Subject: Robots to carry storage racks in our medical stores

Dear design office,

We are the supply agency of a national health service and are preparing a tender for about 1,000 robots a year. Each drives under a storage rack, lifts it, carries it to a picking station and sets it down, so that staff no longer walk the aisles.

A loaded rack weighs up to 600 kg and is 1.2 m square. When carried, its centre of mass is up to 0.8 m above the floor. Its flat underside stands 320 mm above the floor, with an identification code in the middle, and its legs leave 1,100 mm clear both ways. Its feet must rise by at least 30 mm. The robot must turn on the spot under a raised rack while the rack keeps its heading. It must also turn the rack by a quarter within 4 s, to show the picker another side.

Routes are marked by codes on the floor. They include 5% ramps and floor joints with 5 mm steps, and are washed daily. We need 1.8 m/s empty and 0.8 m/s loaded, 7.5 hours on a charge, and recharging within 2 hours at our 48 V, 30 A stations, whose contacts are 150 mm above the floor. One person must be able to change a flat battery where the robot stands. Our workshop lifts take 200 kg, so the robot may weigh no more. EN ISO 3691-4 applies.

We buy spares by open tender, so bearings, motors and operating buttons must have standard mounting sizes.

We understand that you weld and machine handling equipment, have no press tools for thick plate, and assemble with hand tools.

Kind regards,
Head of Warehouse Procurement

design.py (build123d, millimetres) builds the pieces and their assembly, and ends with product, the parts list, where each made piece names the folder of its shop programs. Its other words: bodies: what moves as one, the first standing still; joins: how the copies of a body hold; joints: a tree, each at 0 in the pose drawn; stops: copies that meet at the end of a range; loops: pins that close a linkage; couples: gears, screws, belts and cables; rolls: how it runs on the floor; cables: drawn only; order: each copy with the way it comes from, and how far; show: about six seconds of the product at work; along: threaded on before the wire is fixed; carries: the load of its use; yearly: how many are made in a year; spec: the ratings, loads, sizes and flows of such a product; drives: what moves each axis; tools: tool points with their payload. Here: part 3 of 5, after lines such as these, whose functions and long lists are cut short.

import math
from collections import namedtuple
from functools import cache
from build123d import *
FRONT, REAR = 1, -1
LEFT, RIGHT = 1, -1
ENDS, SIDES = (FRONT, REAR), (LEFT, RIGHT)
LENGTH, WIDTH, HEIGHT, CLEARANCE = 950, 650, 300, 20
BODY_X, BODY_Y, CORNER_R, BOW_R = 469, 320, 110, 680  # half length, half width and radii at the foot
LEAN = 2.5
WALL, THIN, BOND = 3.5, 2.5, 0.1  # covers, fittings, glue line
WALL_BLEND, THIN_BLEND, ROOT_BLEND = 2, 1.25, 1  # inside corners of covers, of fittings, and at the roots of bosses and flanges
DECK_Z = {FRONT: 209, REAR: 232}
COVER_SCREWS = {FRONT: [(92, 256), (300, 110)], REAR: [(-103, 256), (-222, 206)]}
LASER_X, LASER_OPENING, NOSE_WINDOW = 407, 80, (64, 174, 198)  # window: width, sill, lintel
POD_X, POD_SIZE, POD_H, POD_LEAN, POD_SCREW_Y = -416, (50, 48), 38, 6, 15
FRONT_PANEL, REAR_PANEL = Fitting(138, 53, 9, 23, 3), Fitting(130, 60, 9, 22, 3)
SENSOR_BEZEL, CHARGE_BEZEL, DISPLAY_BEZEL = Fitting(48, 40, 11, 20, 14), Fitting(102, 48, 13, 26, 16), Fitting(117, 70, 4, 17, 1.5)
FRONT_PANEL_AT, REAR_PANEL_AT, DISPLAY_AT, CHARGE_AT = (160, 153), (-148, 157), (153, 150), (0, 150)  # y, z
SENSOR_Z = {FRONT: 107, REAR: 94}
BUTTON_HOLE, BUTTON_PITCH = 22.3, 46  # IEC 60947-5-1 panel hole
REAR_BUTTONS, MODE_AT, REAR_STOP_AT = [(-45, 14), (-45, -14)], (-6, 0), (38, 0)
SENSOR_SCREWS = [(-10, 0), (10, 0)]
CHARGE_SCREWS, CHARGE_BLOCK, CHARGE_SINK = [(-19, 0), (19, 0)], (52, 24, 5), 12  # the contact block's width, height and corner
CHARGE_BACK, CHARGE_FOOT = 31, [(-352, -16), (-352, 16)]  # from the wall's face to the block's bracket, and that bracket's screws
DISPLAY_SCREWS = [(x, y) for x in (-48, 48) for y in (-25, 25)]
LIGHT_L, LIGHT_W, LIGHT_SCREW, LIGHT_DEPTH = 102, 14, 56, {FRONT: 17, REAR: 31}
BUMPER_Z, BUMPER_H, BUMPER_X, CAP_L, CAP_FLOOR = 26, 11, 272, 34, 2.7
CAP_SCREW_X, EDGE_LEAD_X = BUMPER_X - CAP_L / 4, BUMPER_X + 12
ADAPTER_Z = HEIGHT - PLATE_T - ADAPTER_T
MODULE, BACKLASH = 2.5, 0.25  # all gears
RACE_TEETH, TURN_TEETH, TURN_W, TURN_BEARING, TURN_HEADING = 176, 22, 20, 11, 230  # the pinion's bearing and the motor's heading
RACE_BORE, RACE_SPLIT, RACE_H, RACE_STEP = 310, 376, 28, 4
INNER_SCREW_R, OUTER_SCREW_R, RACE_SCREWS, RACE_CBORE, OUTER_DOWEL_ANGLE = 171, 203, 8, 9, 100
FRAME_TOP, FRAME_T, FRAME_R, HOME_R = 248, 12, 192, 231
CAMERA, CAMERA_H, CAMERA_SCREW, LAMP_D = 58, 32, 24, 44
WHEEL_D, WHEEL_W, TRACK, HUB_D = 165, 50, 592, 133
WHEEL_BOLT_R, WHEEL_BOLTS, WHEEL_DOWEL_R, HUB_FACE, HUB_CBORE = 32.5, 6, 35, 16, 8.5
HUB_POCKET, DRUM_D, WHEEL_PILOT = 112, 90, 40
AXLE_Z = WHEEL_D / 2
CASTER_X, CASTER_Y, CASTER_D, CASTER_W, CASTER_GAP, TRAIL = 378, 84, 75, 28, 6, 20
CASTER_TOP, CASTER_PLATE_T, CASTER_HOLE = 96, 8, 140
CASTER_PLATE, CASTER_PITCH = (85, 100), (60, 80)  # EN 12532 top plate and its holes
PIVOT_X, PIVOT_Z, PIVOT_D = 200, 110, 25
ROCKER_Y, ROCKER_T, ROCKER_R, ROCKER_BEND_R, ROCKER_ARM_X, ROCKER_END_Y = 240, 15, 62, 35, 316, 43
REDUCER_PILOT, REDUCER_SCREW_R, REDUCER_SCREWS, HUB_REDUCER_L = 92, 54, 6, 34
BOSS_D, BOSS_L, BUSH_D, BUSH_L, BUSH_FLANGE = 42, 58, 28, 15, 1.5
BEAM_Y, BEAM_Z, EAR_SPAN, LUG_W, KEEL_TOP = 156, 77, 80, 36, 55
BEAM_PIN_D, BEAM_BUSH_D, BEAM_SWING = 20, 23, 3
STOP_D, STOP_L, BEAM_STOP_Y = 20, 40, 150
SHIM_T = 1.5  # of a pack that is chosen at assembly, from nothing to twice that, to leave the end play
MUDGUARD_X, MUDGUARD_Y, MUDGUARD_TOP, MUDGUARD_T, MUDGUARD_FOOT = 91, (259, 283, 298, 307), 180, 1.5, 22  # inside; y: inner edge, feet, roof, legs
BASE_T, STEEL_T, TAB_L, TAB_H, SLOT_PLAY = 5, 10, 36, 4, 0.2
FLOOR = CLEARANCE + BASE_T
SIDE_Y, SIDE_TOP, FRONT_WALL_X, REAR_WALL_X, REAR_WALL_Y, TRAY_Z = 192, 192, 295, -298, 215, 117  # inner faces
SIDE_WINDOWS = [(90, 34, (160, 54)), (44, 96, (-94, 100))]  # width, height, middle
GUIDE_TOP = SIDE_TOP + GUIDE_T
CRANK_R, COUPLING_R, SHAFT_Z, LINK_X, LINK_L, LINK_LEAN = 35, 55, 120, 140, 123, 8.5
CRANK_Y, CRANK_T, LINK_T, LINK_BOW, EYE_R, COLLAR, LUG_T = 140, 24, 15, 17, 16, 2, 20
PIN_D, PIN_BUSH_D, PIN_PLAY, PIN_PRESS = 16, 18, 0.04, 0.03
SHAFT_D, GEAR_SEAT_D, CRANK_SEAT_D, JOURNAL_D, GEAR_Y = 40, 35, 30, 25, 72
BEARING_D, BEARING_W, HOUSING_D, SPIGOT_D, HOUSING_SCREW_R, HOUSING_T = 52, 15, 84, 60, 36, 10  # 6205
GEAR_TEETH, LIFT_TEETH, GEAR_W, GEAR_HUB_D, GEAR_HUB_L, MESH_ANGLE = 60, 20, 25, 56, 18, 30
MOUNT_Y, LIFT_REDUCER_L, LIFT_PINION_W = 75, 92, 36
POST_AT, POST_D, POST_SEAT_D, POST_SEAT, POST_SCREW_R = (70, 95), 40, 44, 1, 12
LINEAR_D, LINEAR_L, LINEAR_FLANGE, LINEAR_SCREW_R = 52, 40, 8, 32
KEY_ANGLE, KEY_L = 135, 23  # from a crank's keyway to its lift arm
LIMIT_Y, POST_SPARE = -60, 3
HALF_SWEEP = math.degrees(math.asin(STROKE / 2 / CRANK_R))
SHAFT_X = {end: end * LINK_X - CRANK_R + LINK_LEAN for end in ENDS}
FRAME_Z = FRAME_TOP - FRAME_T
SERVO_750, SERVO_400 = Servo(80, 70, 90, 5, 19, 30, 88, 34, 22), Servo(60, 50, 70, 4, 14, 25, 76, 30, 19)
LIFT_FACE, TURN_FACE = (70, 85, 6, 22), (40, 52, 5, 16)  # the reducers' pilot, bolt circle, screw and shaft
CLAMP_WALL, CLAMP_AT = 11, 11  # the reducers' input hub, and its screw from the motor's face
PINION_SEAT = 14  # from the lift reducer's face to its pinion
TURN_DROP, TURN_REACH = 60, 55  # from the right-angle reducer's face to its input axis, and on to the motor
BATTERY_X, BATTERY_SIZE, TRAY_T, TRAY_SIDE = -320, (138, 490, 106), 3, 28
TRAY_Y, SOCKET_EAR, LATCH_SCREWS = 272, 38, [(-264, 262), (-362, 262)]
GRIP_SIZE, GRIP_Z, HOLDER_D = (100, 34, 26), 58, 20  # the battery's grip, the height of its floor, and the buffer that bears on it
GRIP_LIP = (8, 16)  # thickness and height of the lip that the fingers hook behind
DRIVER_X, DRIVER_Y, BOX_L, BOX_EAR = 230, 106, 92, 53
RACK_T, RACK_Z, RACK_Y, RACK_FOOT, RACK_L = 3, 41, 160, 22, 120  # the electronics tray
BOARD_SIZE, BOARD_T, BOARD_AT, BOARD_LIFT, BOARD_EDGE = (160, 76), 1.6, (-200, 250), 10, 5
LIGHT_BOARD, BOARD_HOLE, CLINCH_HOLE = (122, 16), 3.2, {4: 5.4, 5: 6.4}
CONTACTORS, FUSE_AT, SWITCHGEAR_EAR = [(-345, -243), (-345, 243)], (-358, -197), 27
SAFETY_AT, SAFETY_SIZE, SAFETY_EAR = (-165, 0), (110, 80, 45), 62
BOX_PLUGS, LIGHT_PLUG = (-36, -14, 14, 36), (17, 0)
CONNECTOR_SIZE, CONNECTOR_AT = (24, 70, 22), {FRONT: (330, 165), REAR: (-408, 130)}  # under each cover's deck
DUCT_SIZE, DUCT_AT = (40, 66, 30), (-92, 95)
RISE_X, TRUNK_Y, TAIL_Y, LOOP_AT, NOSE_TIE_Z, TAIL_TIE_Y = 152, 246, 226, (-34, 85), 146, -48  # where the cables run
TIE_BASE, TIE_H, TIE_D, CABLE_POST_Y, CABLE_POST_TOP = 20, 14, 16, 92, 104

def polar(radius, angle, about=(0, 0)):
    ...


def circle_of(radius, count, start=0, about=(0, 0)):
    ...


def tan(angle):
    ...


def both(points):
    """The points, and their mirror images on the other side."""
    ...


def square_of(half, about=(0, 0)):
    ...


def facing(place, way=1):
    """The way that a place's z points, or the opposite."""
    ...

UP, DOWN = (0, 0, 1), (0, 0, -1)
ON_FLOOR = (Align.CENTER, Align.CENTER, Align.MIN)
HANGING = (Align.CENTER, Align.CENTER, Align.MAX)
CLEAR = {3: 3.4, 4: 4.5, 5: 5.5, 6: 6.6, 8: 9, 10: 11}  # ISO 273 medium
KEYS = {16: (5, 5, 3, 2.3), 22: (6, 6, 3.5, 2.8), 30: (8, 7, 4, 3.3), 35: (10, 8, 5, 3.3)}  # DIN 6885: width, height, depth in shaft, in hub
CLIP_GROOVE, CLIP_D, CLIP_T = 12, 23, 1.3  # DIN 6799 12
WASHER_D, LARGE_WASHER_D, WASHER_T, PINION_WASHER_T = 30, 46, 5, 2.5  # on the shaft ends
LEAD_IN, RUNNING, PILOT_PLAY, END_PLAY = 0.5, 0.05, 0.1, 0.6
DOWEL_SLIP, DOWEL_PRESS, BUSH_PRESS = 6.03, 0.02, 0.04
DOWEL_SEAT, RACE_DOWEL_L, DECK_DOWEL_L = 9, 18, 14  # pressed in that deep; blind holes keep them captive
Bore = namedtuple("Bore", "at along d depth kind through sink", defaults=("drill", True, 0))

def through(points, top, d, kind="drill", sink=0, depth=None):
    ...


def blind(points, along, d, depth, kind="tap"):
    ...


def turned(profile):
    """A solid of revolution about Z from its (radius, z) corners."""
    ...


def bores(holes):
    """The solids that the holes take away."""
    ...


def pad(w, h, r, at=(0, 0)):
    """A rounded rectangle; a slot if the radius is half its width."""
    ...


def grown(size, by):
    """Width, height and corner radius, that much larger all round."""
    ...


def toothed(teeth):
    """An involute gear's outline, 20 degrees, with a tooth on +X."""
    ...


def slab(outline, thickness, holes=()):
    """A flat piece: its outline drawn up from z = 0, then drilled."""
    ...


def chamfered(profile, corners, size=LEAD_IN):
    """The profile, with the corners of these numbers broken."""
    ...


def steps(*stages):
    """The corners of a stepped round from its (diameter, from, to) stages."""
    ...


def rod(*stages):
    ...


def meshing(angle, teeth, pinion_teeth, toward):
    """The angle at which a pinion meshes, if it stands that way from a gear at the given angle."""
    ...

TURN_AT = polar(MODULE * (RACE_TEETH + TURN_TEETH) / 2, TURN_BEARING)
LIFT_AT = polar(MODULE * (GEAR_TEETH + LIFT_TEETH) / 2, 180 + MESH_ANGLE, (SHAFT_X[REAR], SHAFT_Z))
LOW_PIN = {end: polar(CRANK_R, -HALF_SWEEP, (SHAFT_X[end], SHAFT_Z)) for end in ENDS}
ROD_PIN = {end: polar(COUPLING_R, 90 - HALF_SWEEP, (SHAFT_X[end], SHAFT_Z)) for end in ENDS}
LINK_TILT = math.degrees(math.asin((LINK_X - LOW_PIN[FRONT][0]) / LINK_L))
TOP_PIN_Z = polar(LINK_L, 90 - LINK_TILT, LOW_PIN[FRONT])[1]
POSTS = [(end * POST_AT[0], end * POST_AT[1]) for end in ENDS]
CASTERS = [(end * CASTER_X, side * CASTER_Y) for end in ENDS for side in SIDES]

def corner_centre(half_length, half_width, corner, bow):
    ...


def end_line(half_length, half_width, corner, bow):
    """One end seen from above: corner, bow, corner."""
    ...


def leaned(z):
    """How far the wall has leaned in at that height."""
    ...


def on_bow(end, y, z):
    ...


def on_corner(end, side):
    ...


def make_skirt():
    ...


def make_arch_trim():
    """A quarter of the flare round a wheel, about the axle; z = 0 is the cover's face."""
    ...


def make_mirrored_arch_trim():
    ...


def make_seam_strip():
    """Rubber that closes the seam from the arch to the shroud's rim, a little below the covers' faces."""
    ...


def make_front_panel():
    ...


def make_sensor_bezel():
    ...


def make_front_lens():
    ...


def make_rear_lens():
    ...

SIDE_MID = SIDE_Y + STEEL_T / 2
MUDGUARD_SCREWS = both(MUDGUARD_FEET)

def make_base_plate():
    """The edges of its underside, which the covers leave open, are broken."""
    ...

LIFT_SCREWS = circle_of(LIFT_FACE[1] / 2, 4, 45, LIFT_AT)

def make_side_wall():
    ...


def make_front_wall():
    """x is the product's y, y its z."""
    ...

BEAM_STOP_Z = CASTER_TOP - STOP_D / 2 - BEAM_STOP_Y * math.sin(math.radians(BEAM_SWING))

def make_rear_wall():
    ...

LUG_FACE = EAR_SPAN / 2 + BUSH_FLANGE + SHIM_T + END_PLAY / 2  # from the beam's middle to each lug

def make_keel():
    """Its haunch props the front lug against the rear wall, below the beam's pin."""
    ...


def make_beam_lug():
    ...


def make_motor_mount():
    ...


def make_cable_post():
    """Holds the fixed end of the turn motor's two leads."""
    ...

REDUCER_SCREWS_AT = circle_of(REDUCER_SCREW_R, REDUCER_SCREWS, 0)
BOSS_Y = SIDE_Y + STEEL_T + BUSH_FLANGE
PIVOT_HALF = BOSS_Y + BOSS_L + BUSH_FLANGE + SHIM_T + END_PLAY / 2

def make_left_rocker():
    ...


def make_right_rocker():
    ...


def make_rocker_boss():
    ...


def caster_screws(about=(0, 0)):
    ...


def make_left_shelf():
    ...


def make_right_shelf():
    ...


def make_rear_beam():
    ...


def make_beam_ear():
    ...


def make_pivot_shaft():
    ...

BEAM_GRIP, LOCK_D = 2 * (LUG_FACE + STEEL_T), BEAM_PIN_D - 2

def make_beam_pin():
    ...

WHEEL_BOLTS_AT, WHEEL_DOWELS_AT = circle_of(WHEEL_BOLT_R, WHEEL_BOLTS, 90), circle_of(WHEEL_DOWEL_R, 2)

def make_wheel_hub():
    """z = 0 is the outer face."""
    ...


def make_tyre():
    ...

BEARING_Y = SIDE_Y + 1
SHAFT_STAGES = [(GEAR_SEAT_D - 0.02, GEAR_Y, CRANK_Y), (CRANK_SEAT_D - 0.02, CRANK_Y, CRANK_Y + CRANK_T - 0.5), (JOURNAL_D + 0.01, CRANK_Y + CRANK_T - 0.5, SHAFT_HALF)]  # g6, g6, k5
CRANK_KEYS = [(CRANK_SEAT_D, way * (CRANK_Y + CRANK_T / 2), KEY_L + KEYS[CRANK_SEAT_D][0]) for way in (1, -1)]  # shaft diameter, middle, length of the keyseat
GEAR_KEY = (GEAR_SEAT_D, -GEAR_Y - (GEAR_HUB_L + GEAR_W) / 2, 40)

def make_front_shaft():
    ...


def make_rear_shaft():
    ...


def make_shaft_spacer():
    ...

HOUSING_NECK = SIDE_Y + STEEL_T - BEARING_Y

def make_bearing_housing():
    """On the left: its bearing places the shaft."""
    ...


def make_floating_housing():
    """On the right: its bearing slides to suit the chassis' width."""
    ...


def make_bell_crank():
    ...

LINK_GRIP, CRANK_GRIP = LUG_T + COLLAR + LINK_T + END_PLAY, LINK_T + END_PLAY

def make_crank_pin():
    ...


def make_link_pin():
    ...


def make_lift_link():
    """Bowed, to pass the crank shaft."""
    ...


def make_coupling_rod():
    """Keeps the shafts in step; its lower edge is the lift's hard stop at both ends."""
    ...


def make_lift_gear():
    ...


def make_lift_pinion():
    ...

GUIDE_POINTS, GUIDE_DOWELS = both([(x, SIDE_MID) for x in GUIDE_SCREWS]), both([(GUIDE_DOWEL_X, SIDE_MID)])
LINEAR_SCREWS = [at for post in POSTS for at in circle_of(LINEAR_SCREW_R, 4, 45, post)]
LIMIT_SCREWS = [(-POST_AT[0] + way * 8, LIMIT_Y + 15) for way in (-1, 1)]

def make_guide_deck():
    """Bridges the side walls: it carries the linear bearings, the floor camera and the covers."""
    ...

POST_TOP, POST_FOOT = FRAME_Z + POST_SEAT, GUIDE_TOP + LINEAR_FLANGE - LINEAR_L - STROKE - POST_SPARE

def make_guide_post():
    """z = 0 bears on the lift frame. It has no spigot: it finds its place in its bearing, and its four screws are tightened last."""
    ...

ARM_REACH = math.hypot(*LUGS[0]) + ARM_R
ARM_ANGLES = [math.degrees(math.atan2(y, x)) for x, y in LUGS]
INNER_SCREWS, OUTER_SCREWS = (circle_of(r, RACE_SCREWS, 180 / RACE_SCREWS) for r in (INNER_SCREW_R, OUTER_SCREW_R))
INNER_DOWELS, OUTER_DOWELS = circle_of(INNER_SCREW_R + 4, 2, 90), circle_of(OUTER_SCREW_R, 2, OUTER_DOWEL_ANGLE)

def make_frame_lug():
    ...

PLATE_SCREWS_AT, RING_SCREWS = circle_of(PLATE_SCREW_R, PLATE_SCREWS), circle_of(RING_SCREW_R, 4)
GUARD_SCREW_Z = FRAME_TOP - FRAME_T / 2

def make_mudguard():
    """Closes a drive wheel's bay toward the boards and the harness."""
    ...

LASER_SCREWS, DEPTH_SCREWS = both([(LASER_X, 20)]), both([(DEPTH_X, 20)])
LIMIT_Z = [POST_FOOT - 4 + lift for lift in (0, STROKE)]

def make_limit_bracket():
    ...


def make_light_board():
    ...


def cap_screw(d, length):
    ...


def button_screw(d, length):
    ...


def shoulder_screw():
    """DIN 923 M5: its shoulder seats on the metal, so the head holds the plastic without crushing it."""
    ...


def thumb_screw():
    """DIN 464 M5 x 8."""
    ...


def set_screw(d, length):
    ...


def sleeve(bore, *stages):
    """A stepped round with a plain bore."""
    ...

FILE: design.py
def ring(bore, outside, width, edge):
    """A bearing's ring or a bush, with its edges broken."""
    return turned(chamfered(steps((outside, 0, width), (bore, width, 0)), range(4), edge))


def nut(d, across, high):
    with BuildPart() as body:
        with BuildSketch():
            RegularPolygon(across / 2, 6, major_radius=False)
            Circle(d / 2, mode=Mode.SUBTRACT)
        extrude(amount=high)
    return body.part


def dowel(d, length):
    return turned(chamfered([(0, 0), *steps((d, 0, length)), (0, length)], (1, 2), 0.6))


def diamond_pin(d, length):
    """The second dowel of a pair that stands far apart: its free end bears on two lands at +X and -X, and leaves the distance along Y free."""
    with BuildPart() as pin:
        add(dowel(d, length))
        with BuildSketch(Plane.XY.offset(DOWEL_SEAT)):
            Circle(d)
            Polygon((0.7 * d, 0), (0, 0.4 * d), (-0.7 * d, 0), (0, -0.4 * d), align=None, mode=Mode.SUBTRACT)
        extrude(amount=length, mode=Mode.SUBTRACT)
    return pin.part


def e_clip():
    with BuildPart() as clip:
        with BuildSketch():
            Circle(CLIP_D / 2)
            Circle(CLIP_GROOVE / 2, mode=Mode.SUBTRACT)
            Rectangle(CLIP_D, 0.86 * CLIP_GROOVE, align=(Align.MIN, Align.CENTER), mode=Mode.SUBTRACT)
        extrude(amount=CLIP_T)
    return clip.part


def key(shaft, length, square=False):
    """A parallel key, with round or square ends, in its slot on +X of a shaft along Z."""
    width, height, depth, _ = KEYS[shaft]
    with BuildPart() as body:
        with BuildSketch(Plane.YZ.offset(shaft / 2 - depth)):
            if square:
                Rectangle(width, length)
            else:
                SlotOverall(length, width, rotation=90)
        extrude(amount=height)
    return body.part


def clinch_nut(d, outside):
    return sleeve(d, (CLINCH_HOLE[d], -0.9, 0), (outside, 0, 2))


def lock_nut(d, across, hexagon, high):
    with BuildPart() as body:
        add([nut(d, across, hexagon), sleeve(d, (0.95 * across, hexagon, high))])
    return body.part


def tie_mount():
    """A base with its tie, which the cables pass along X."""
    with BuildPart() as mount:
        add(housing((TIE_BASE, TIE_BASE, 3), 2, extras=[((5, 8, 3), (0, 0, 4))]))
        add(Location(Plane((-2.5, 0, TIE_H), z_dir=(1, 0, 0))) * sleeve(TIE_D, (TIE_D + 3, 0, 5)))
    return mount.part


def cable_clamp():
    """A bridge over a run of cables on the floor, which pass along X."""
    with BuildPart() as clamp:
        Box(10, 66, 2, align=ON_FLOOR)
        Box(10, 57, 10, align=ON_FLOOR)
        Box(10, 54, 8.5, align=ON_FLOOR, mode=Mode.SUBTRACT)
    return clamp.part


def cable_duct():
    """A duct with its lid on, which the cables pass along Y."""
    width, length, height = DUCT_SIZE
    with BuildPart() as duct:
        with Locations((0, 0, height / 2)):
            Box(width, length, height)
            Box(width - 3, length, height - 3, mode=Mode.SUBTRACT)
    return duct.part


def grommet(width, height, _):
    """Lines a window that cables pass; z = 0 is the wall's face."""
    size = width, height, 12
    with BuildPart() as lining:
        extrude(pad(*grown(size, -RUNNING)), amount=-STEEL_T)
        extrude(pad(*grown(size, 3)), amount=1.5)
        extrude(pad(*grown(size, -1.5)), amount=STEEL_T, both=True, mode=Mode.SUBTRACT)
    return lining.part


def standoff():
    with BuildPart() as post:
        add([nut(3, 5.5, BOARD_LIFT), rod((3, -BASE_T, 2))])
    return post.part


def housing(size, radius, holes=(), extras=(), align=ON_FLOOR):
    """The plain case of a bought unit, with its plugs and ears and its fixing holes."""
    with BuildPart() as case:
        Box(*size, align=align)
        fillet(case.edges().filter_by(Axis.Z), radius)
        for box, centre in extras:
            with Locations(centre):
                Box(*box)
        if holes:
            add(bores(holes), mode=Mode.SUBTRACT)
    return case.part


SERVO_FLANGE, SERVO_PILOT, PLUG = 10, 3, 13


def servo_length(servo):
    return servo.stator + servo.brake + servo.encoder


def servo_shell(servo, top, bottom):
    with BuildPart() as shell:
        with BuildSketch(Plane.XY.offset(top)):
            RegularPolygon(servo.frame / 2, 8, major_radius=False, rotation=22.5)
        extrude(amount=bottom - top)
    return shell.part


def make_servo_stator(servo):
    """z = 0 is the flange's face, and the shaft points up."""
    with BuildPart() as stator:
        add(housing((servo.frame, servo.frame, SERVO_FLANGE), 5, through(circle_of(servo.circle / 2, 4, 45), 0, CLEAR[servo.screw], depth=SERVO_FLANGE), align=HANGING))
        add([servo_shell(servo, -SERVO_FLANGE, -servo.stator), rod((servo.pilot - RUNNING, 0, SERVO_PILOT))])
        journal = servo.shaft + PILOT_PLAY
        add(rod((journal, -servo.stator, 10 - servo.stator), (servo.frame / 2 + 1, 10 - servo.stator, -14), (journal, -14, SERVO_PILOT)), mode=Mode.SUBTRACT)
    return stator.part


def make_servo_rotor(servo):
    core = (10.1 - servo.stator, -14.1)
    return rod((servo.shaft, -servo.stator - servo.brake - 8, core[0]), (servo.frame / 2, *core), (servo.shaft, core[1], servo.nose))


def make_servo_brake(servo):
    with BuildPart() as brake:
        add(servo_shell(servo, -servo.stator, -servo.stator - servo.brake))
        Hole((servo.shaft + 1) / 2, servo_length(servo))
    return brake.part


def servo_plugs(servo):
    """The mouths of the power and brake plug and of the encoder plug."""
    return [(servo.frame / 2 + 8, way * (PLUG / 2 + 1), servo.encoder / 2 - servo_length(servo)) for way in (1, -1)]


def make_servo_encoder(servo):
    top = servo.encoder - servo_length(servo)
    with BuildPart() as cap:
        add(servo_shell(servo, top, top - servo.encoder))
        with Locations(servo_plugs(servo)):
            Box(PLUG, PLUG, PLUG, align=(Align.MAX, Align.CENTER, Align.CENTER))
        add(rod((servo.shaft + 1, top - 9, top)), mode=Mode.SUBTRACT)
    return cap.part


def clamp_seat(servo):
    """Where the head of the input hub's clamping screw bears, seen from the motor's face."""
    return Location(Plane((servo.shaft / 2 + 5, 4, CLAMP_AT), z_dir=(0, 1, 0)))


def clamp_holes(servo):
    x, y, z = clamp_seat(servo).position
    return [Bore((x, y, z), (0, 1, 0), 7.5, servo.frame), Bore((x, y, z), (0, -1, 0), CLEAR[4], y), Bore((x, -0.5, z), (0, -1, 0), 4, 10, "tap")]


def inlet(servo, reach):
    """The room in a reducer for the motor's pilot and the input hub, and the way to its screw; z = 0 is the motor's face."""
    with BuildPart() as room:
        add(rod((servo.pilot, 0, SERVO_PILOT + 0.5), (servo.shaft + 2 * CLAMP_WALL + 0.1, SERVO_PILOT + 0.5, servo.nose + 4.1), (servo.shaft - 2.9, servo.nose + 4.1, reach)))
        add(bores(clamp_holes(servo)[:1]))
    return room.part


def inlet_holes(servo, face):
    return blind([tuple((face * Pos(x, y)).position) for x, y in circle_of(servo.circle / 2, 4, 45)], facing(face), servo.screw, 11)


def make_sun(servo, reach):
    """A reducer's input: the hub that clamps the motor's shaft, and the sun wheel."""
    with BuildPart() as sun:
        add(rod((servo.shaft + 2 * CLAMP_WALL, SERVO_PILOT + 1, servo.nose + 4), (servo.shaft - 3, servo.nose + 4, reach)))
        add([rod((servo.shaft, 0, servo.nose + 1)), *bores(clamp_holes(servo))], mode=Mode.SUBTRACT)
        Box(servo.frame, 1, servo.nose, align=(Align.MIN, Align.CENTER, Align.MIN), mode=Mode.SUBTRACT)
    return sun.part


HUB_INLET, HUB_SPINDLE, DRUM_FACE = Pos(0, 0, -HUB_REDUCER_L), 46, TRACK / 2 + WHEEL_W / 2 - HUB_FACE - ROCKER_Y
HUB_CASE_HOLES = [*through(REDUCER_SCREWS_AT, 0, 6, "tap", depth=12), *inlet_holes(SERVO_750, HUB_INLET)]
DRUM_HOLES = [*blind([(x, y, DRUM_FACE) for x, y in WHEEL_BOLTS_AT], DOWN, 8, 13), *blind([(x, y, DRUM_FACE) for x, y in WHEEL_DOWELS_AT], DOWN, 6 - DOWEL_PRESS, DOWEL_SEAT, "drill")]


def hub_spindle(play):
    """The spindle that carries the drum, with the shoulder between its two bearings."""
    return rod((64 + play, ROCKER_T, 26 - play / 2), (72 + play, 26 - play / 2, 32 + play / 2), (64 + play, 32 + play / 2, HUB_SPINDLE + play / 2))


def make_hub_case():
    """z = 0 bears on the rocker's inner face."""
    with BuildPart() as case:
        add(housing((SERVO_750.frame, SERVO_750.frame, HUB_REDUCER_L), 5, align=HANGING))
        add([rod((2 * ROCKER_R, -12, 0), (REDUCER_PILOT - PILOT_PLAY, 0, ROCKER_T)), hub_spindle(0)])
        add([HUB_INLET * inlet(SERVO_750, HUB_REDUCER_L + HUB_SPINDLE), *bores(HUB_CASE_HOLES)], mode=Mode.SUBTRACT)
    return case.part


def make_hub_drum():
    with BuildPart() as drum:
        add(rod((DRUM_D, ROCKER_T + 1, DRUM_FACE), (WHEEL_PILOT, DRUM_FACE, DRUM_FACE + 3)))
        add([hub_spindle(PILOT_PLAY), *bores(DRUM_HOLES)], mode=Mode.SUBTRACT)
    return drum.part


def face_holes(face):
    return blind([(x, y, 0) for x, y in circle_of(face[1] / 2, 4, 45)], DOWN, face[2], 11)


def carrier(face, body, foot, play):
    """A planet carrier with its journal, up to the reducer's pilot."""
    return rod((body + play, foot - play / 2, -18 + play / 2), (face[3] + 4 + play, -18 + play / 2, SERVO_PILOT))

def output(face, body, foot, seat, width):
    """The carrier, and its keyed shaft for a pinion."""
    with BuildPart() as shaft:
        add([carrier(face, body, foot, 0), rod((face[3] + 4, SERVO_PILOT, seat), (face[3] - 0.02, seat, seat + width - 0.5))])
        add(Pos(0, 0, seat + width / 2) * key(face[3], width - 4))
        add(bores(output_holes(seat, width)), mode=Mode.SUBTRACT)
    return shaft.part


def output_holes(seat, width):
    return blind([(0, 0, seat + width - 0.5)], DOWN, 6, 14)


LIFT_INLET, LIFT_CARRIER = Pos(0, 0, -LIFT_REDUCER_L), (60, -44)
LIFT_CASE_HOLES = [*face_holes(LIFT_FACE), *inlet_holes(SERVO_750, LIFT_INLET)]


def make_lift_case():
    with BuildPart() as case:
        add(rod((SERVO_750.frame, -LIFT_REDUCER_L, 0), (LIFT_FACE[0] - RUNNING, 0, SERVO_PILOT)))
        add([LIFT_INLET * housing((SERVO_750.frame, SERVO_750.frame, 22), 5), housing((SERVO_750.frame, SERVO_750.frame, 30), 5, align=HANGING)])
        add([LIFT_INLET * inlet(SERVO_750, LIFT_REDUCER_L + LIFT_CARRIER[1]), carrier(LIFT_FACE, *LIFT_CARRIER, PILOT_PLAY), *bores(LIFT_CASE_HOLES)], mode=Mode.SUBTRACT)
    return case.part


TURN_INLET, TURN_CARRIER = Location(Plane((TURN_REACH, 0, -TURN_DROP), x_dir=(0, -1, 0), z_dir=(-1, 0, 0))), (36, -TURN_DROP - 8)
TURN_CASE_HOLES = [*face_holes(TURN_FACE), *inlet_holes(SERVO_400, TURN_INLET)]
TURN_SEAT = FRAME_T + RACE_STEP


def make_turn_case():
    with BuildPart() as case:
        add(rod((SERVO_400.frame, -TURN_DROP - 28, 0), (TURN_FACE[0] - RUNNING, 0, SERVO_PILOT)))
        add([TURN_INLET * housing((SERVO_400.frame, SERVO_400.frame, 16), 5), TURN_INLET * rod((SERVO_400.pilot, 0, TURN_REACH))])
        add([TURN_INLET * inlet(SERVO_400, TURN_REACH - TURN_CARRIER[0] / 2 + 1), carrier(TURN_FACE, *TURN_CARRIER, PILOT_PLAY), *bores(TURN_CASE_HOLES)], mode=Mode.SUBTRACT)
    return case.part


INNER_RACE_HOLES = [
    *through(INNER_SCREWS, RACE_H, CLEAR[8]),
    *through(INNER_SCREWS, RACE_H, 14, depth=RACE_CBORE),
    *blind([(x, y, 0) for x, y in INNER_DOWELS], UP, DOWEL_SLIP, RACE_DOWEL_L - DOWEL_SEAT + 0.2, "drill"),
    *blind([(x, y, RACE_H) for x, y in RING_SCREWS], DOWN, 4, 8),
]
RACE_TOP = ADAPTER_Z - FRAME_TOP
OUTER_RACE_HOLES = [*blind([(x, y, RACE_TOP) for x, y in OUTER_SCREWS], DOWN, 6, 12), *blind([(x, y, RACE_TOP) for x, y in OUTER_DOWELS], DOWN, 6 - DOWEL_PRESS, DOWEL_SEAT, "drill")]


def ball_row(play):
    """The slewing ring's four-point raceway, drawn as a ridge on the inner race."""
    r, middle = RACE_SPLIT / 2 + play, (RACE_STEP + RACE_H) / 2
    return turned([(0, 0), (r, 0), (r, middle - 5), (r + 5, middle), (r, middle + 5), (r, RACE_H + 30 * play), (0, RACE_H + 30 * play)])


def make_inner_race():
    """z = 0 lies on the lift frame."""
    with BuildPart() as race:
        add(ball_row(0))
        Hole(RACE_BORE / 2, RACE_H)
        add(bores(INNER_RACE_HOLES), mode=Mode.SUBTRACT)
    return race.part


def make_outer_race():
    with BuildPart() as race:
        add(rod((MODULE * (RACE_TEETH - 3), RACE_STEP, RACE_TOP)))
        extrude(Pos(0, 0, RACE_STEP) * toothed(RACE_TEETH), amount=TURN_W, dir=UP)
        add([ball_row(PILOT_PLAY), *bores(OUTER_RACE_HOLES)], mode=Mode.SUBTRACT)
    return race.part


CASTER_HOLES = through(caster_screws(), CASTER_TOP, CLEAR[8], depth=CASTER_PLATE_T)


def king_pin(play):
    return rod((20 + play, CASTER_TOP - 17, CASTER_TOP - 10 - play / 2), (50 + play, CASTER_TOP - 10 - play / 2, CASTER_TOP - 4 + play / 2))


def make_caster_plate():
    with BuildPart() as plate:
        add([Pos(0, 0, CASTER_TOP) * housing((*CASTER_PLATE, CASTER_PLATE_T), 8, align=HANGING), rod((66, CASTER_TOP - 15.9, CASTER_TOP - CASTER_PLATE_T))])
        add([king_pin(PILOT_PLAY), *bores(CASTER_HOLES)], mode=Mode.SUBTRACT)
    return plate.part


def make_caster_fork():
    axle = (-TRAIL, CASTER_D / 2)
    with BuildPart() as fork:
        with BuildSketch(Plane.XZ):
            Polygon((-30, CASTER_D + 2), (-TRAIL - 14, axle[1]), (14 - TRAIL, axle[1] - 4), (26, CASTER_D + 2), align=None)
            with Locations(axle):
                Circle(15)
                Circle((14 + PILOT_PLAY) / 2, mode=Mode.SUBTRACT)
        extrude(amount=CASTER_GAP / 2 - 0.1, both=True)
        add([rod((70, CASTER_D + 1, CASTER_TOP - 16)), king_pin(0)])
    return fork.part


def make_caster_wheels():
    with BuildPart() as pair:
        add([rod((CASTER_D, way * CASTER_GAP / 2, way * (CASTER_GAP / 2 + CASTER_W))) for way in (1, -1)])
        fillet(pair.edges().filter_by(GeomType.CIRCLE), 3)
        add(rod((14, -CASTER_GAP, CASTER_GAP)))
    return pair.part


def make_linear_bearing():
    with BuildPart() as bush:
        add(sleeve(POST_D, (LINEAR_D, LINEAR_FLANGE - LINEAR_L, 0), (2 * LINEAR_SCREW_R + 13, 0, LINEAR_FLANGE)))
        add(bores(through(circle_of(LINEAR_SCREW_R, 4, 45), LINEAR_FLANGE, CLEAR[6])), mode=Mode.SUBTRACT)
    return bush.part


# ======================================================================== sensors, controls and electrics, bought
CAMERA_HOLES = through(square_of(CAMERA_SCREW), 0, 3, "tap", depth=CAMERA_H)
LASER_HOLES = blind([(x - LASER_X, y, 0) for x, y in LASER_SCREWS], UP, 3, 6)
DEPTH_HOLES = blind([(0, y, 0) for _, y in DEPTH_SCREWS], UP, 3, 6)
SENSOR_HOLES, CHARGE_HOLES, DISPLAY_HOLES = (blind([(x, y, 0) for x, y in points], UP, 3, 6) for points in (SENSOR_SCREWS, CHARGE_SCREWS, DISPLAY_SCREWS))
BOX_H, BOX_W, EAR_T, PROBE_L, BUTTON_BACK = 44, 98, 3, 50, 18
BLADES = [*[(way * 16, 22, 8) for way in (-1, 1)], *[(x, z, 2.5) for x in (-3.5, 3.5) for z in (18, 26)]]  # the battery's contacts: x, z, d; plus, minus, CAN high and low, signal ground, wake
FUSE_STUDS = {"battery": (-13, -9), "drives": (13, -9), "charge": (-13, 9), "board": (13, 9)}


def make_code_camera():
    """z = 0 is the face, and it looks up."""
    with BuildPart() as camera:
        add(housing((CAMERA, CAMERA, CAMERA_H), 4, CAMERA_HOLES, [((8, 14, 14), (-CAMERA / 2 - 3, 0, 9 - CAMERA_H))], HANGING))
        add(sleeve(16, (22, 0, 6)))
    return camera.part


def make_laser():
    with BuildPart() as laser:
        add(housing((60, 60, 44), 8, LASER_HOLES, [((10, 30, 14), (-34, 0, 14))]))
        add(turned([(0, 44), (24, 44), (24, 55), (36, 78), (38, 79), (38, 85), (35, 88), (27, 88), (26, 90), (0, 90)]))
    return laser.part


def make_depth_camera():
    with BuildPart() as camera:
        add(housing((14, NOSE_WINDOW[0] - 4, 21), 2, DEPTH_HOLES))
        add([Location(Plane((7, y, 11), z_dir=(1, 0, 0))) * rod((10, -1, 0)) for y in (-19, 0, 19)], mode=Mode.SUBTRACT)
    return camera.part


def make_range_sensor():
    with BuildPart() as sensor:
        add(housing((32, 24, 9), 7, SENSOR_HOLES, [((6, 6, 6), (0, 0, -3))]))
        add([Pos(x, 0) * rod((d, 8, 9)) for x, d in ((-4, 5), (4, 8))], mode=Mode.SUBTRACT)
    return sensor.part


def make_charge_port():
    long = CHARGE_BACK - CHARGE_SINK
    with BuildPart() as port:
        add(housing((*CHARGE_BLOCK[:2], long), CHARGE_BLOCK[2], CHARGE_HOLES, [((16, 10, 7), (0, 0, -3.5))]))
        add([Pos(way * 10, 0) * rod((11, long - 11, long)) for way in (-1, 1)], mode=Mode.SUBTRACT)
    return port.part


def make_display():
    with BuildPart() as display:
        add(housing((DISPLAY_BEZEL.w - 5, DISPLAY_BEZEL.h - 2, 12), 3, DISPLAY_HOLES, [((14, 10, 6), (0, 0, -3))]))
        fillet(display.faces().filter_by(Plane.XY).sort_by(Axis.Z)[1].outer_wire().edges(), THIN_BLEND)
        add(Pos(0, 0, 11.5) * slab(pad(DISPLAY_BEZEL.w - 14, DISPLAY_BEZEL.h - 10, 1), 1), mode=Mode.SUBTRACT)
    return display.part


def panel_unit(*head):
    """A unit for a panel hole of 22, from the (radius, z) corners of its head."""
    return turned([(0, -BUTTON_BACK), (11, -BUTTON_BACK), (11, 0), *head, (0, head[-1][1])])


def make_mode_switch():
    with BuildPart() as switch:
        add(panel_unit((14, 0), (14, 3), (12, 5)))
        add(Pos(0, 0, 5) * housing((6, 24, 9), 2.5))
    return switch.part


def make_safety_edge():
    """A rubber strip with its switch inside, and a sealed cap at each end."""
    inset = leaned(BUMPER_Z) - 0.05
    sizes = BODY_X - inset, BODY_Y - inset, CORNER_R - inset, BOW_R - inset
    half, flank, proud = BUMPER_H / 2, BODY_Y - inset, WIDTH / 2 - BODY_Y + inset
    lean = half * tan(LEAN)
    with BuildPart() as edge:
        with BuildLine(Plane.XY) as path:
            add(end_line(*sizes))
            for side in SIDES:
                Line((BUMPER_X, side * flank), (corner_centre(*sizes)[0], side * flank))
        with BuildSketch(Plane.YZ.offset(BUMPER_X)):
            with BuildLine():
                bead = ThreePointArc((flank + lean, -half), (flank + proud, 0), (flank - lean, half))
                Line(bead @ 1, bead @ 0)
            make_face()
        sweep(path=path.wire())
        with BuildPart(mode=Mode.PRIVATE) as cap:
            with BuildSketch(Plane.XY.offset(-half - 0.5)):
                Polygon((BUMPER_X + 1, flank + lean), (BUMPER_X + 1, flank + proud), (BUMPER_X - CAP_L / 2, flank + proud), (BUMPER_X - CAP_L, flank + 1.5), (BUMPER_X - CAP_L, flank + lean), align=None)
            extrude(amount=BUMPER_H + 1, dir=UP)
            fillet(cap.edges().filter_by(Axis.Y).group_by(Axis.X)[0], 4)
            add(Location(Plane((CAP_SCREW_X, flank, 0), z_dir=(0, 1, 0))) * rod((3.2, -1, CAP_FLOOR), (6.5, CAP_FLOOR, 10)), mode=Mode.SUBTRACT)
        add([cap.part, cap.part.mirror(Plane.XZ)])
    return edge.part


def make_battery():
    """The pack stands on two runners; its contacts are at -Y and its recessed handle at +Y."""
    width, length, height = BATTERY_SIZE
    with BuildPart() as pack:
        with Locations((0, 0, 3.5)):
            Box(width, length, height - 3.5, align=ON_FLOOR)
        fillet(pack.edges().filter_by(Axis.Y), 6)
        with Locations([(way * (width / 2 - 18), 0) for way in (-1, 1)]):
            Box(16, length, 3.5, align=ON_FLOOR)
        with Locations((0, length / 2, GRIP_Z)):
            Box(*GRIP_SIZE, align=(Align.CENTER, Align.MAX, Align.MIN), mode=Mode.SUBTRACT)
            with Locations((0, -GRIP_LIP[0], GRIP_SIZE[2])):
                Box(GRIP_SIZE[0], GRIP_SIZE[1] - GRIP_LIP[0], GRIP_LIP[1], align=(Align.CENTER, Align.MAX, Align.MIN), mode=Mode.SUBTRACT)
        add([Location(Plane((x, -length / 2, z), z_dir=(0, -1, 0))) * turned(chamfered([(0, 0), *steps((d, 0, 14)), (0, 14)], (2,), d / 4)) for x, z, d in BLADES])
    return pack.part


def ears(reach, wide=14):
    """Two feet along X, and their holes for M4."""
    return [((2 * reach + 12, wide, EAR_T), (0, 0, EAR_T / 2))], through([(way * reach, 0) for way in (-1, 1)], EAR_T, CLEAR[4])


def make_battery_socket():
    feet, holes = ears(SOCKET_EAR)
    return housing((60, 24, 38), 3, [*holes, *[Bore((x, 12, z), (0, -1, 0), d, 15, "drill", False, d + 2) for x, z, d in BLADES]], feet)


def make_electronics_box(fins):
    """A finned case with its plugs at the rear."""
    feet, holes = ears(BOX_EAR, BOX_W - 20)
    with BuildPart() as box:
        add(housing((BOX_L, BOX_W, BOX_H), 2, holes, [*feet, *[((6, 18, 16), (-BOX_L / 2 - 2, y, BOX_H - 11)) for y in BOX_PLUGS]]))
        with Locations((0, 0, BOX_H)):
            with GridLocations(1, (BOX_W - 10) / fins, 1, fins):
                Box(BOX_L - 16, 4, 8, align=HANGING, mode=Mode.SUBTRACT)
    return box.part


def make_contactor():
    feet, holes = ears(SWITCHGEAR_EAR)
    with BuildPart() as contactor:
        add(housing((40, 40, 46), 16, holes, feet))
        add([Pos(0, y) * rod((8, 46, 54)) for y in (-9, 9)])
    return contactor.part


def make_fuse_holder():
    feet, holes = ears(SWITCHGEAR_EAR)
    with BuildPart() as holder:
        add(housing((42, 34, 24), 3, holes, feet))
        add([Pos(stud) * rod((8, 24, 30)) for stud in FUSE_STUDS.values()])
    return holder.part


def make_safety_controller():
    """Its row of plugs faces -Y."""
    feet, holes = ears(SAFETY_EAR, 40)
    return housing(SAFETY_SIZE, 3, holes, [*feet, ((SAFETY_SIZE[0] - 10, 6, 30), (0, -SAFETY_SIZE[1] / 2 - 2, 18))])


def make_cover_connector():
    """A socket on an adhesive foot, with the chassis' plug latched in it at +Y."""
    width, length, height = CONNECTOR_SIZE
    with BuildPart() as connector:
        add(Pos(0, -length / 4) * housing((width, length / 2, height), 2, align=HANGING))
        add(Pos(0, length / 4, -1.5) * housing((width - 3, length / 2, height - 3), 2, extras=[((8, 20, 3), (0, -4, 2 - height))], align=HANGING))
    return connector.part


# ======================================================================== places
def at(point, way=UP):
    return Location(Plane(point, z_dir=way))


def axial(x, y, z, side, angle=0):
    """A place on an axis along Y: z points to that side, and x lies at the angle from forward toward up."""
    u, w = polar(1, angle)
    return Location(Plane((x, y, z), x_dir=(u, 0, w), z_dir=(0, side, 0)))


def upright(y, thickness, x=0, z=0, angle=0):
    """The place of a flat piece that stands along the robot, with its middle at y."""
    return axial(x, y + thickness / 2, z, RIGHT, angle)


def crosswise(x):
    return Location(Plane.YZ.offset(x))


def laid(points, z, way=UP):
    return [at((x, y, z), way) for x, y in points]


def within(place, points, z, way=UP):
    return [place * spot for spot in laid(points, z, way)]


KEY_AT = -HALF_SWEEP - KEY_ANGLE
LIFT_PINION_AT = meshing(KEY_AT, GEAR_TEETH, LIFT_TEETH, 180 + MESH_ANGLE)
TURN_PINION_AT = meshing(0, RACE_TEETH, TURN_TEETH, TURN_BEARING)
CORNERS = [(end, side) for end in ENDS for side in SIDES]
LINK_Y, ROD_Y = CRANK_Y - COLLAR - LINK_T / 2, CRANK_Y + CRANK_T + COLLAR + LINK_T / 2
GEAR_FACE = GEAR_Y + GEAR_HUB_L

HUBS = [axial(0, side * ROCKER_Y, AXLE_Z, side) for side in SIDES]
WHEELS = [hub * Pos(0, 0, DRUM_FACE + HUB_FACE) for hub in HUBS]
LIFT_DRIVE = axial(LIFT_AT[0], MOUNT_Y, LIFT_AT[1], LEFT)
LIFT_OUTPUT = axial(LIFT_AT[0], MOUNT_Y, LIFT_AT[1], LEFT, LIFT_PINION_AT)
TURN_DRIVE, TURN_OUTPUT = (Location((*TURN_AT, FRAME_Z), (0, 0, angle)) for angle in (TURN_HEADING, TURN_PINION_AT))
SERVOS, TURN_SERVO = [*[hub * HUB_INLET for hub in HUBS], LIFT_DRIVE * LIFT_INLET], TURN_DRIVE * TURN_INLET
CLAMP_SEATS = [*[place * clamp_seat(SERVO_750) for place in SERVOS], TURN_SERVO * clamp_seat(SERVO_400)]
SHAFTS = {end: axial(SHAFT_X[end], 0, SHAFT_Z, RIGHT, KEY_AT) for end in ENDS}
GEAR = axial(SHAFT_X[REAR], GEAR_FACE, SHAFT_Z, LEFT, KEY_AT)
HOUSINGS = [axial(SHAFT_X[end], side * (SIDE_Y + STEEL_T), SHAFT_Z, side) for end, side in CORNERS]
CRANK_PIN_PLACES = [
    *[axial(LOW_PIN[end][0], side * (CRANK_Y - COLLAR), LOW_PIN[end][1], -side) for end, side in CORNERS],
    *[axial(ROD_PIN[end][0], side * (CRANK_Y + CRANK_T + COLLAR), ROD_PIN[end][1], side, 90) for end, side in CORNERS],
]
LINK_PIN_PLACES = [axial(end * LINK_X, side * (CRANK_Y + LUG_T), TOP_PIN_Z, -side, 90 - 90 * end + 180) for end, side in CORNERS]
BEAM_PIN_PLACE = at((-CASTER_X - LUG_FACE - STEEL_T, 0, BEAM_Z), (1, 0, 0))
PIVOT_BUSHES = [axial(PIVOT_X, side * y, PIVOT_Z, side * way) for side in SIDES for y, way in ((BOSS_Y, -1), (BOSS_Y + BOSS_L, 1))]
BEAM_BUSHES = [at((-CASTER_X + way * EAR_SPAN / 2, 0, BEAM_Z), (way, 0, 0)) for way in (1, -1)]
STOPS = [at((REAR_WALL_X - STEEL_T, side * BEAM_STOP_Y, BEAM_STOP_Z), (-1, 0, 0)) for side in SIDES]
SHAFT_ENDS = [axial(SHAFT_X[end], side * (BEARING_Y + BEARING_W), SHAFT_Z, side) for end, side in CORNERS]  # a washer and a screw at each
LARGE_ENDS = [*[axial(PIVOT_X, side * PIVOT_HALF, PIVOT_Z, side) for side in SIDES], *laid(POSTS, POST_FOOT, DOWN)]  # likewise, with large washers
PINION_ENDS = [LIFT_OUTPUT * Pos(0, 0, PINION_SEAT + LIFT_PINION_W), TURN_OUTPUT * Pos(0, 0, TURN_SEAT + TURN_W)]
RACE_DOWELS = [*laid(INNER_DOWELS[:1], FRAME_TOP - DOWEL_SEAT), *laid(OUTER_DOWELS, ADAPTER_Z - DOWEL_SEAT)]  # a diamond pin stands opposite the first
CAMERAS = [Pos(0, 0, FRAME_TOP), Location((0, 0, SIDE_TOP - CAMERA_H), (180, 0, 0))]
PROBES = [*[axial(-POST_AT[0], -POST_AT[1] + LARGE_WASHER_D / 2 + 1, z, RIGHT) for z in LIMIT_Z], Pos(-HOME_R, 0, ADAPTER_Z - 1.5)]  # at their tips
PROBE_NUTS = [*[axial(-POST_AT[0], LIMIT_Y + way * RACK_T / 2, z, way) for z in LIMIT_Z for way in (1, -1)], Location((-HOME_R, 0, FRAME_TOP), (0, 0, 30)), Location((-HOME_R, 0, FRAME_Z), (180, 0, 30))]
FRONT_PANELS, REAR_PANEL_PLACE = [on_bow(FRONT, side * FRONT_PANEL_AT[0], FRONT_PANEL_AT[1]) for side in SIDES], on_bow(REAR, *REAR_PANEL_AT)
SENSOR_PLACES, CHARGE_PLACE, DISPLAY_PLACE = [on_bow(end, 0, SENSOR_Z[end]) for end in ENDS], on_bow(REAR, *CHARGE_AT), on_bow(REAR, *DISPLAY_AT)
front_hole = lambda panel, k: FRONT_PANELS[panel] * Pos(k * BUTTON_PITCH, 0, -FRONT_PANEL.depth)
rear_hole = lambda spot: REAR_PANEL_PLACE * Pos(*spot, -REAR_PANEL.depth)
BUTTONS, POWER_BUTTON = [front_hole(0, -1), front_hole(1, 1), *[rear_hole(spot) for spot in REAR_BUTTONS]], front_hole(1, 0)
STOP_BUTTONS, BLANKS, MODE_SWITCH = [front_hole(0, 0), rear_hole(REAR_STOP_AT)], [front_hole(0, 1), front_hole(1, -1)], rear_hole(MODE_AT)
LIGHT_BOARDS = [on_corner(end, side) * Location((0, 0, -LIGHT_DEPTH[end] - BOARD_T), (0, 0, 90 * (end == FRONT))) for end, side in CORNERS]
BOARDS = [Pos(BOARD_AT[0], side * BOARD_AT[1], FLOOR + BOARD_LIFT) for side in SIDES]
TURNS = [Rot(0, 0, 90 - 90 * end) for end in ENDS]  # the same piece at the front and at the rear
EDGE_CAPS = [axial(end * CAP_SCREW_X, side * (BODY_Y - leaned(BUMPER_Z)), BUMPER_Z, side) for end, side in CORNERS]
GUARD_SCREWS = [at((*polar(ARM_REACH + THIN + 0.05, angle), GUARD_SCREW_Z), (*polar(1, angle), 0)) for angle in ARM_ANGLES]
NOSE_TIE = on_bow(FRONT, 0, NOSE_TIE_Z) * Rot(180 - LEAN, 0, 0) * Pos(0, 0, WALL + BOND)
TIES = [  # under the guide deck's arms, in the nose, under the battery tray and the lift frame; on the guide deck and the cable post; under the rear deck
    *laid(both([(COVER_SCREWS[FRONT][0][0], TRUNK_Y + 2)]), SIDE_TOP, DOWN), NOSE_TIE, at((BATTERY_X - 3, TAIL_Y, TRAY_Z), DOWN), at((-INNER_SCREW_R, 0, FRAME_Z), DOWN),
    Location((*LOOP_AT, GUIDE_TOP), (0, 0, 90)), Location(Plane((RISE_X - TIE_H, CABLE_POST_Y, CABLE_POST_TOP - TIE_BASE / 2), x_dir=UP, z_dir=(1, 0, 0))),
    Location((CONNECTOR_AT[REAR][0], TAIL_TIE_Y, DECK_Z[REAR] - WALL), (180, 0, 90)),
]
FLOOR_CLAMPS = both([(end * 49, 158) for end in ENDS])
CHARGE_SEAT, SAFETY_PLACE = CHARGE_PLACE * Pos(0, 0, -CHARGE_BACK), Location((*SAFETY_AT, FLOOR), (0, 0, 90))
SPEAKER_AT = (POD_X - 23, 0, DECK_Z[REAR] - WALL)

if __name__ == "__main__":
    side_wall, beam_lug, beam_ear, rocker_boss, hub, tyre = make_side_wall(), make_beam_lug(), make_beam_ear(), make_rocker_boss(), make_wheel_hub(), make_tyre()
    spacer, crank, crank_pin, link_pin = make_shaft_spacer(), make_bell_crank(), make_crank_pin(), make_link_pin()
    bearing_housing, floating_housing, mudguard = make_bearing_housing(), make_floating_housing(), make_mudguard()
    lift_link, coupling_rod, post, frame_lug, light_board = make_lift_link(), make_coupling_rod(), make_guide_post(), make_frame_lug(), make_light_board()
    skirt, trim, trim_mirrored, seam_strip, safety_edge = make_skirt(), make_arch_trim(), make_mirrored_arch_trim(), make_seam_strip(), make_safety_edge()
    front_panel, sensor_bezel, front_lens, rear_lens = make_front_panel(), make_sensor_bezel(), make_front_lens(), make_rear_lens()
    stator, rotor, brake, encoder = (make(SERVO_750) for make in (make_servo_stator, make_servo_rotor, make_servo_brake, make_servo_encoder))
    hub_case, hub_sun, hub_drum = make_hub_case(), make_sun(SERVO_750, HUB_REDUCER_L + HUB_SPINDLE - 0.5), make_hub_drum()
    caster_plate, caster_fork, caster_wheels, linear_bearing = make_caster_plate(), make_caster_fork(), make_caster_wheels(), make_linear_bearing()
    inner_ring, outer_ring = ring(JOURNAL_D, 33.6, BEARING_W, 0.3), ring(34, BEARING_D, BEARING_W, 0.3)
    pivot_bush, link_bush = sleeve(PIVOT_D, (BUSH_D + BUSH_PRESS, -BUSH_L, 0), (PIVOT_D + 10, 0, BUSH_FLANGE)), ring(PIN_D, PIN_BUSH_D + BUSH_PRESS, LINK_T, 0.3)
    beam_bush = sleeve(BEAM_PIN_D, (BEAM_BUSH_D + BUSH_PRESS, -STEEL_T, 0), (BEAM_PIN_D + 10, 0, BUSH_FLANGE))
    pivot_shim, beam_shim, large_washer = sleeve(PIVOT_D + 0.1, (PIVOT_D + 10, 0, SHIM_T)), sleeve(BEAM_PIN_D + 0.1, (BEAM_PIN_D + 8, 0, SHIM_T)), sleeve(10.5, (LARGE_WASHER_D, 0, WASHER_T))
    body_screw, latch_screw, duct, connector = shoulder_screw(), thumb_screw(), cable_duct(), make_cover_connector()
    stop_sleeve, tie, floor_clamp, side_grommet = sleeve(10.2, (STOP_D, 0, STOP_L)), tie_mount(), cable_clamp(), grommet(*SIDE_WINDOWS[1])
    end_washer, pinion_washer, pin_clip, crank_key = sleeve(10.5, (WASHER_D, 0, WASHER_T)), sleeve(6.6, (28, 0, PINION_WASHER_T)), e_clip(), key(CRANK_SEAT_D, KEY_L, square=True)
    wheel_dowel, race_dowel = dowel(6, 20), dowel(6, RACE_DOWEL_L)
    board_post, clinch_4, clinch_5 = standoff(), clinch_nut(4, 7.9), clinch_nut(5, 8.7)
    camera, lamp, range_sensor, probe, probe_nut = make_code_camera(), sleeve(24, (LAMP_D, 0, 4)), make_range_sensor(), rod((8, -PROBE_L, 0)), nut(8, 13, 4)
    button, blank, panel_nut = panel_unit((12.5, 0), (12.5, 1.2), (11, 2.2), (9.5, 2.2), (9.5, 1.8)), panel_unit((13, 0), (13, 1), (9, 2)), nut(22, 25, 3)
    stop_body, stop_head = panel_unit((20, 0), (20, 1), (11, 1), (11, 8)), turned([(0, 8), (13, 8), (15, 10), (15, 18), (12, 21), (0, 22)])
    driver, contactor, clamp_screw, edge_nut = make_electronics_box(9), make_contactor(), cap_screw(4, 12), lock_nut(3, 5.5, 2.4, 4)

    assembly = Compound(children=[
        Pos(0, 0, CLEARANCE) * make_base_plate(),  # Base plate-1
        *[upright(side * SIDE_MID, STEEL_T) * side_wall for side in SIDES],  # Side wall
        crosswise(FRONT_WALL_X) * make_front_wall(),  # Front wall-1
        crosswise(REAR_WALL_X - STEEL_T) * make_rear_wall(),  # Rear wall-1
        upright(0, STEEL_T) * make_keel(),  # Keel-1
        *[crosswise(x - CASTER_X) * beam_lug for x in (LUG_FACE, -LUG_FACE - STEEL_T)],  # Beam lug
        upright(MOUNT_Y + STEEL_T / 2, STEEL_T) * make_motor_mount(),  # Motor mount-1
        crosswise(RISE_X - TIE_H - BASE_T) * make_cable_post(),  # Cable post-1

        axial(PIVOT_X, 0, PIVOT_Z, LEFT) * make_pivot_shaft(),  # Pivot shaft-1
        Location() * make_left_rocker(),  # Left rocker-1
        Location() * make_right_rocker(),  # Right rocker-1
        *[axial(PIVOT_X, side * BOSS_Y, PIVOT_Z, side) * rocker_boss for side in SIDES],  # Rocker boss
        Pos(0, 0, CASTER_TOP) * make_left_shelf(),  # Left shelf-1
        Pos(0, 0, CASTER_TOP) * make_right_shelf(),  # Right shelf-1
        Pos(-CASTER_X, 0, CASTER_TOP) * make_rear_beam(),  # Rear beam-1
        *[crosswise(x - CASTER_X) * beam_ear for x in (EAR_SPAN / 2 - STEEL_T, -EAR_SPAN / 2)],  # Beam ear
        BEAM_PIN_PLACE * make_beam_pin(),  # Beam pin-1
        *[axial(-CASTER_X + way * (LUG_FACE + STEEL_T / 2), LOCK_D / 2 + 8, BEAM_Z, LEFT) * set_screw(5, 8) for way in (1, -1)],  # Beam set screw
        *[place * pivot_bush for place in PIVOT_BUSHES],  # Pivot bush

        *[place * Pos(0, 0, -SHIM_T) * pivot_shim for place in LARGE_ENDS[:2]],  # Pivot shim
        *[place * beam_bush for place in BEAM_BUSHES],  # Beam bush
        *[place * Pos(0, 0, BUSH_FLANGE + END_PLAY / 2) * beam_shim for place in BEAM_BUSHES],  # Beam shim
        *[place * stop_sleeve for place in STOPS],  # Stop sleeve
        *[place * Pos(0, 0, STOP_L) * cap_screw(10, 50) for place in STOPS],  # Stop screw
        *[place * caster_plate for place in laid(CASTERS, 0)],  # Caster plate
        *[place * caster_fork for place in laid(CASTERS, 0)],  # Caster fork
        *[axial(x - TRAIL, y, CASTER_D / 2, LEFT) * caster_wheels for x, y in CASTERS],  # Caster wheels
        *[place * cap_screw(8, 16) for caster in CASTERS for place in laid(caster_screws(caster), CASTER_TOP - CASTER_PLATE_T, DOWN)],  # Caster screw

        *[place * stator for place in SERVOS],  # Servo stator
        *[place * rotor for place in SERVOS],  # Servo rotor
        *[place * brake for place in SERVOS],  # Servo brake
        *[place * encoder for place in SERVOS],  # Servo encoder
        *[place * cap_screw(5, 20) for servo in SERVOS for place in within(servo, circle_of(SERVO_750.circle / 2, 4, 45), -SERVO_FLANGE, DOWN)],  # Servo screw
        *[place * hub_case for place in HUBS],  # Hub reducer case
        *[place * HUB_INLET * hub_sun for place in HUBS],  # Hub reducer sun
        *[place * hub_drum for place in HUBS],  # Hub reducer drum
        *[place * cap_screw(6, 25) for reducer in HUBS for place in within(reducer, REDUCER_SCREWS_AT, ROCKER_T)],  # Reducer screw
        *[place * hub for place in WHEELS],  # Wheel hub
        *[place * tyre for place in WHEELS],  # Tyre
        *[place * wheel_dowel for wheel in WHEELS for place in within(wheel, WHEEL_DOWELS_AT, -HUB_FACE - DOWEL_SEAT)],  # Wheel dowel
        *[place * cap_screw(8, 20) for wheel in WHEELS for place in within(wheel, WHEEL_BOLTS_AT, -HUB_CBORE)],  # Wheel bolt
        *[turn * mudguard for turn in TURNS],  # Mudguard
        *[place * button_screw(4, 6) for place in laid(MUDGUARD_SCREWS, FLOOR + MUDGUARD_T)],  # Mudguard screw

        LIFT_DRIVE * make_lift_case(),  # Lift reducer case-1
        SERVOS[2] * make_sun(SERVO_750, LIFT_REDUCER_L + LIFT_CARRIER[1] - 0.5),  # Lift reducer sun-1
        LIFT_OUTPUT * output(LIFT_FACE, *LIFT_CARRIER, PINION_SEAT, LIFT_PINION_W),  # Lift reducer output-1
        *[axial(x, MOUNT_Y + STEEL_T, z, LEFT) * button_screw(6, 20) for x, z in LIFT_SCREWS],  # Mount screw
        LIFT_OUTPUT * Pos(0, 0, PINION_SEAT) * make_lift_pinion(),  # Lift pinion-1
        *[place * pinion_washer for place in PINION_ENDS],  # Pinion washer
        *[place * Pos(0, 0, PINION_WASHER_T) * button_screw(6, 16) for place in PINION_ENDS],  # Pinion screw
        SHAFTS[FRONT] * make_front_shaft(),  # Front shaft-1
        SHAFTS[REAR] * make_rear_shaft(),  # Rear shaft-1
        GEAR * make_lift_gear(),  # Lift gear-1
        SHAFTS[REAR] * Pos(0, 0, GEAR_KEY[1]) * key(GEAR_SEAT_D, GEAR_KEY[2]),  # Gear key-1
        GEAR * at((-SHAFT_STAGES[0][0] / 2 - 10, 0, -GEAR_HUB_L / 2), (-1, 0, 0)) * set_screw(6, 10),  # Gear set screw-1
        *[SHAFTS[end] * Pos(0, 0, -side * CRANK_KEYS[0][1]) * crank_key for end, side in CORNERS],  # Crank key
        *[upright(side * (CRANK_Y + CRANK_T / 2), CRANK_T, SHAFT_X[end], SHAFT_Z, KEY_AT) * crank for end, side in CORNERS],  # Bell crank
        *[axial(SHAFT_X[end], side * (CRANK_Y + CRANK_T), SHAFT_Z, side) * spacer for end, side in CORNERS],  # Shaft spacer
        *[place * bearing_housing for place in HOUSINGS[::2]],  # Bearing housing
        *[place * floating_housing for place in HOUSINGS[1::2]],  # Floating housing
        *[place * Pos(0, 0, -HOUSING_NECK) * inner_ring for place in HOUSINGS],  # Bearing inner ring
        *[place * Pos(0, 0, -HOUSING_NECK) * outer_ring for place in HOUSINGS],  # Bearing outer ring
        *[place * cap_screw(6, 20) for seat in HOUSINGS for place in within(seat, circle_of(HOUSING_SCREW_R, 4, 45), HOUSING_T)],  # Housing screw
        *[place * end_washer for place in SHAFT_ENDS],  # End washer
        *[place * large_washer for place in LARGE_ENDS],  # Large end washer
        *[place * Pos(0, 0, WASHER_T) * cap_screw(10, 20) for place in SHAFT_ENDS + LARGE_ENDS],  # End screw
        *[place * crank_pin for place in CRANK_PIN_PLACES],  # Crank pin
        *[place * link_pin for place in LINK_PIN_PLACES],  # Link pin
        *[upright(side * LINK_Y, LINK_T, *LOW_PIN[end], 90 - LINK_TILT) * lift_link for end, side in CORNERS],  # Lift link
        *[upright(side * ROD_Y, LINK_T, *ROD_PIN[REAR]) * coupling_rod for side in SIDES],  # Coupling rod
        *[place * link_bush for place in CRANK_PIN_PLACES],  # Link bush
        *[place * Pos(0, 0, LUG_T + COLLAR) * link_bush for place in LINK_PIN_PLACES],  # Link bush
        *[place * Pos(0, 0, CRANK_GRIP) * pin_clip for place in CRANK_PIN_PLACES],  # Pin clip
        *[place * Pos(0, 0, LINK_GRIP) * pin_clip for place in LINK_PIN_PLACES],  # Pin clip
        Pos(0, 0, SIDE_TOP) * make_guide_deck(),  # Guide deck-1
        Pos(*GUIDE_DOWELS[0], SIDE_TOP - DOWEL_SEAT) * dowel(5, DECK_DOWEL_L),  # Deck dowel-1
        Pos(*GUIDE_DOWELS[1], SIDE_TOP - DOWEL_SEAT) * diamond_pin(5, DECK_DOWEL_L),  # Deck diamond pin-1
        *[place * button_screw(5, 16) for place in laid(GUIDE_POINTS, GUIDE_TOP)],  # Deck screw
        *[place * linear_bearing for place in laid(POSTS, GUIDE_TOP)],  # Linear bearing
        *[place * cap_screw(6, 16) for place in laid(LINEAR_SCREWS, GUIDE_TOP + LINEAR_FLANGE)],  # Linear bearing screw
        Location() * make_limit_bracket(),  # Limit bracket-1
        *[place * cap_screw(4, 10) for place in laid(LIMIT_SCREWS, SIDE_TOP - RACK_T, DOWN)],  # Limit bracket screw
        *[place * probe for place in PROBES],  # Proximity switch
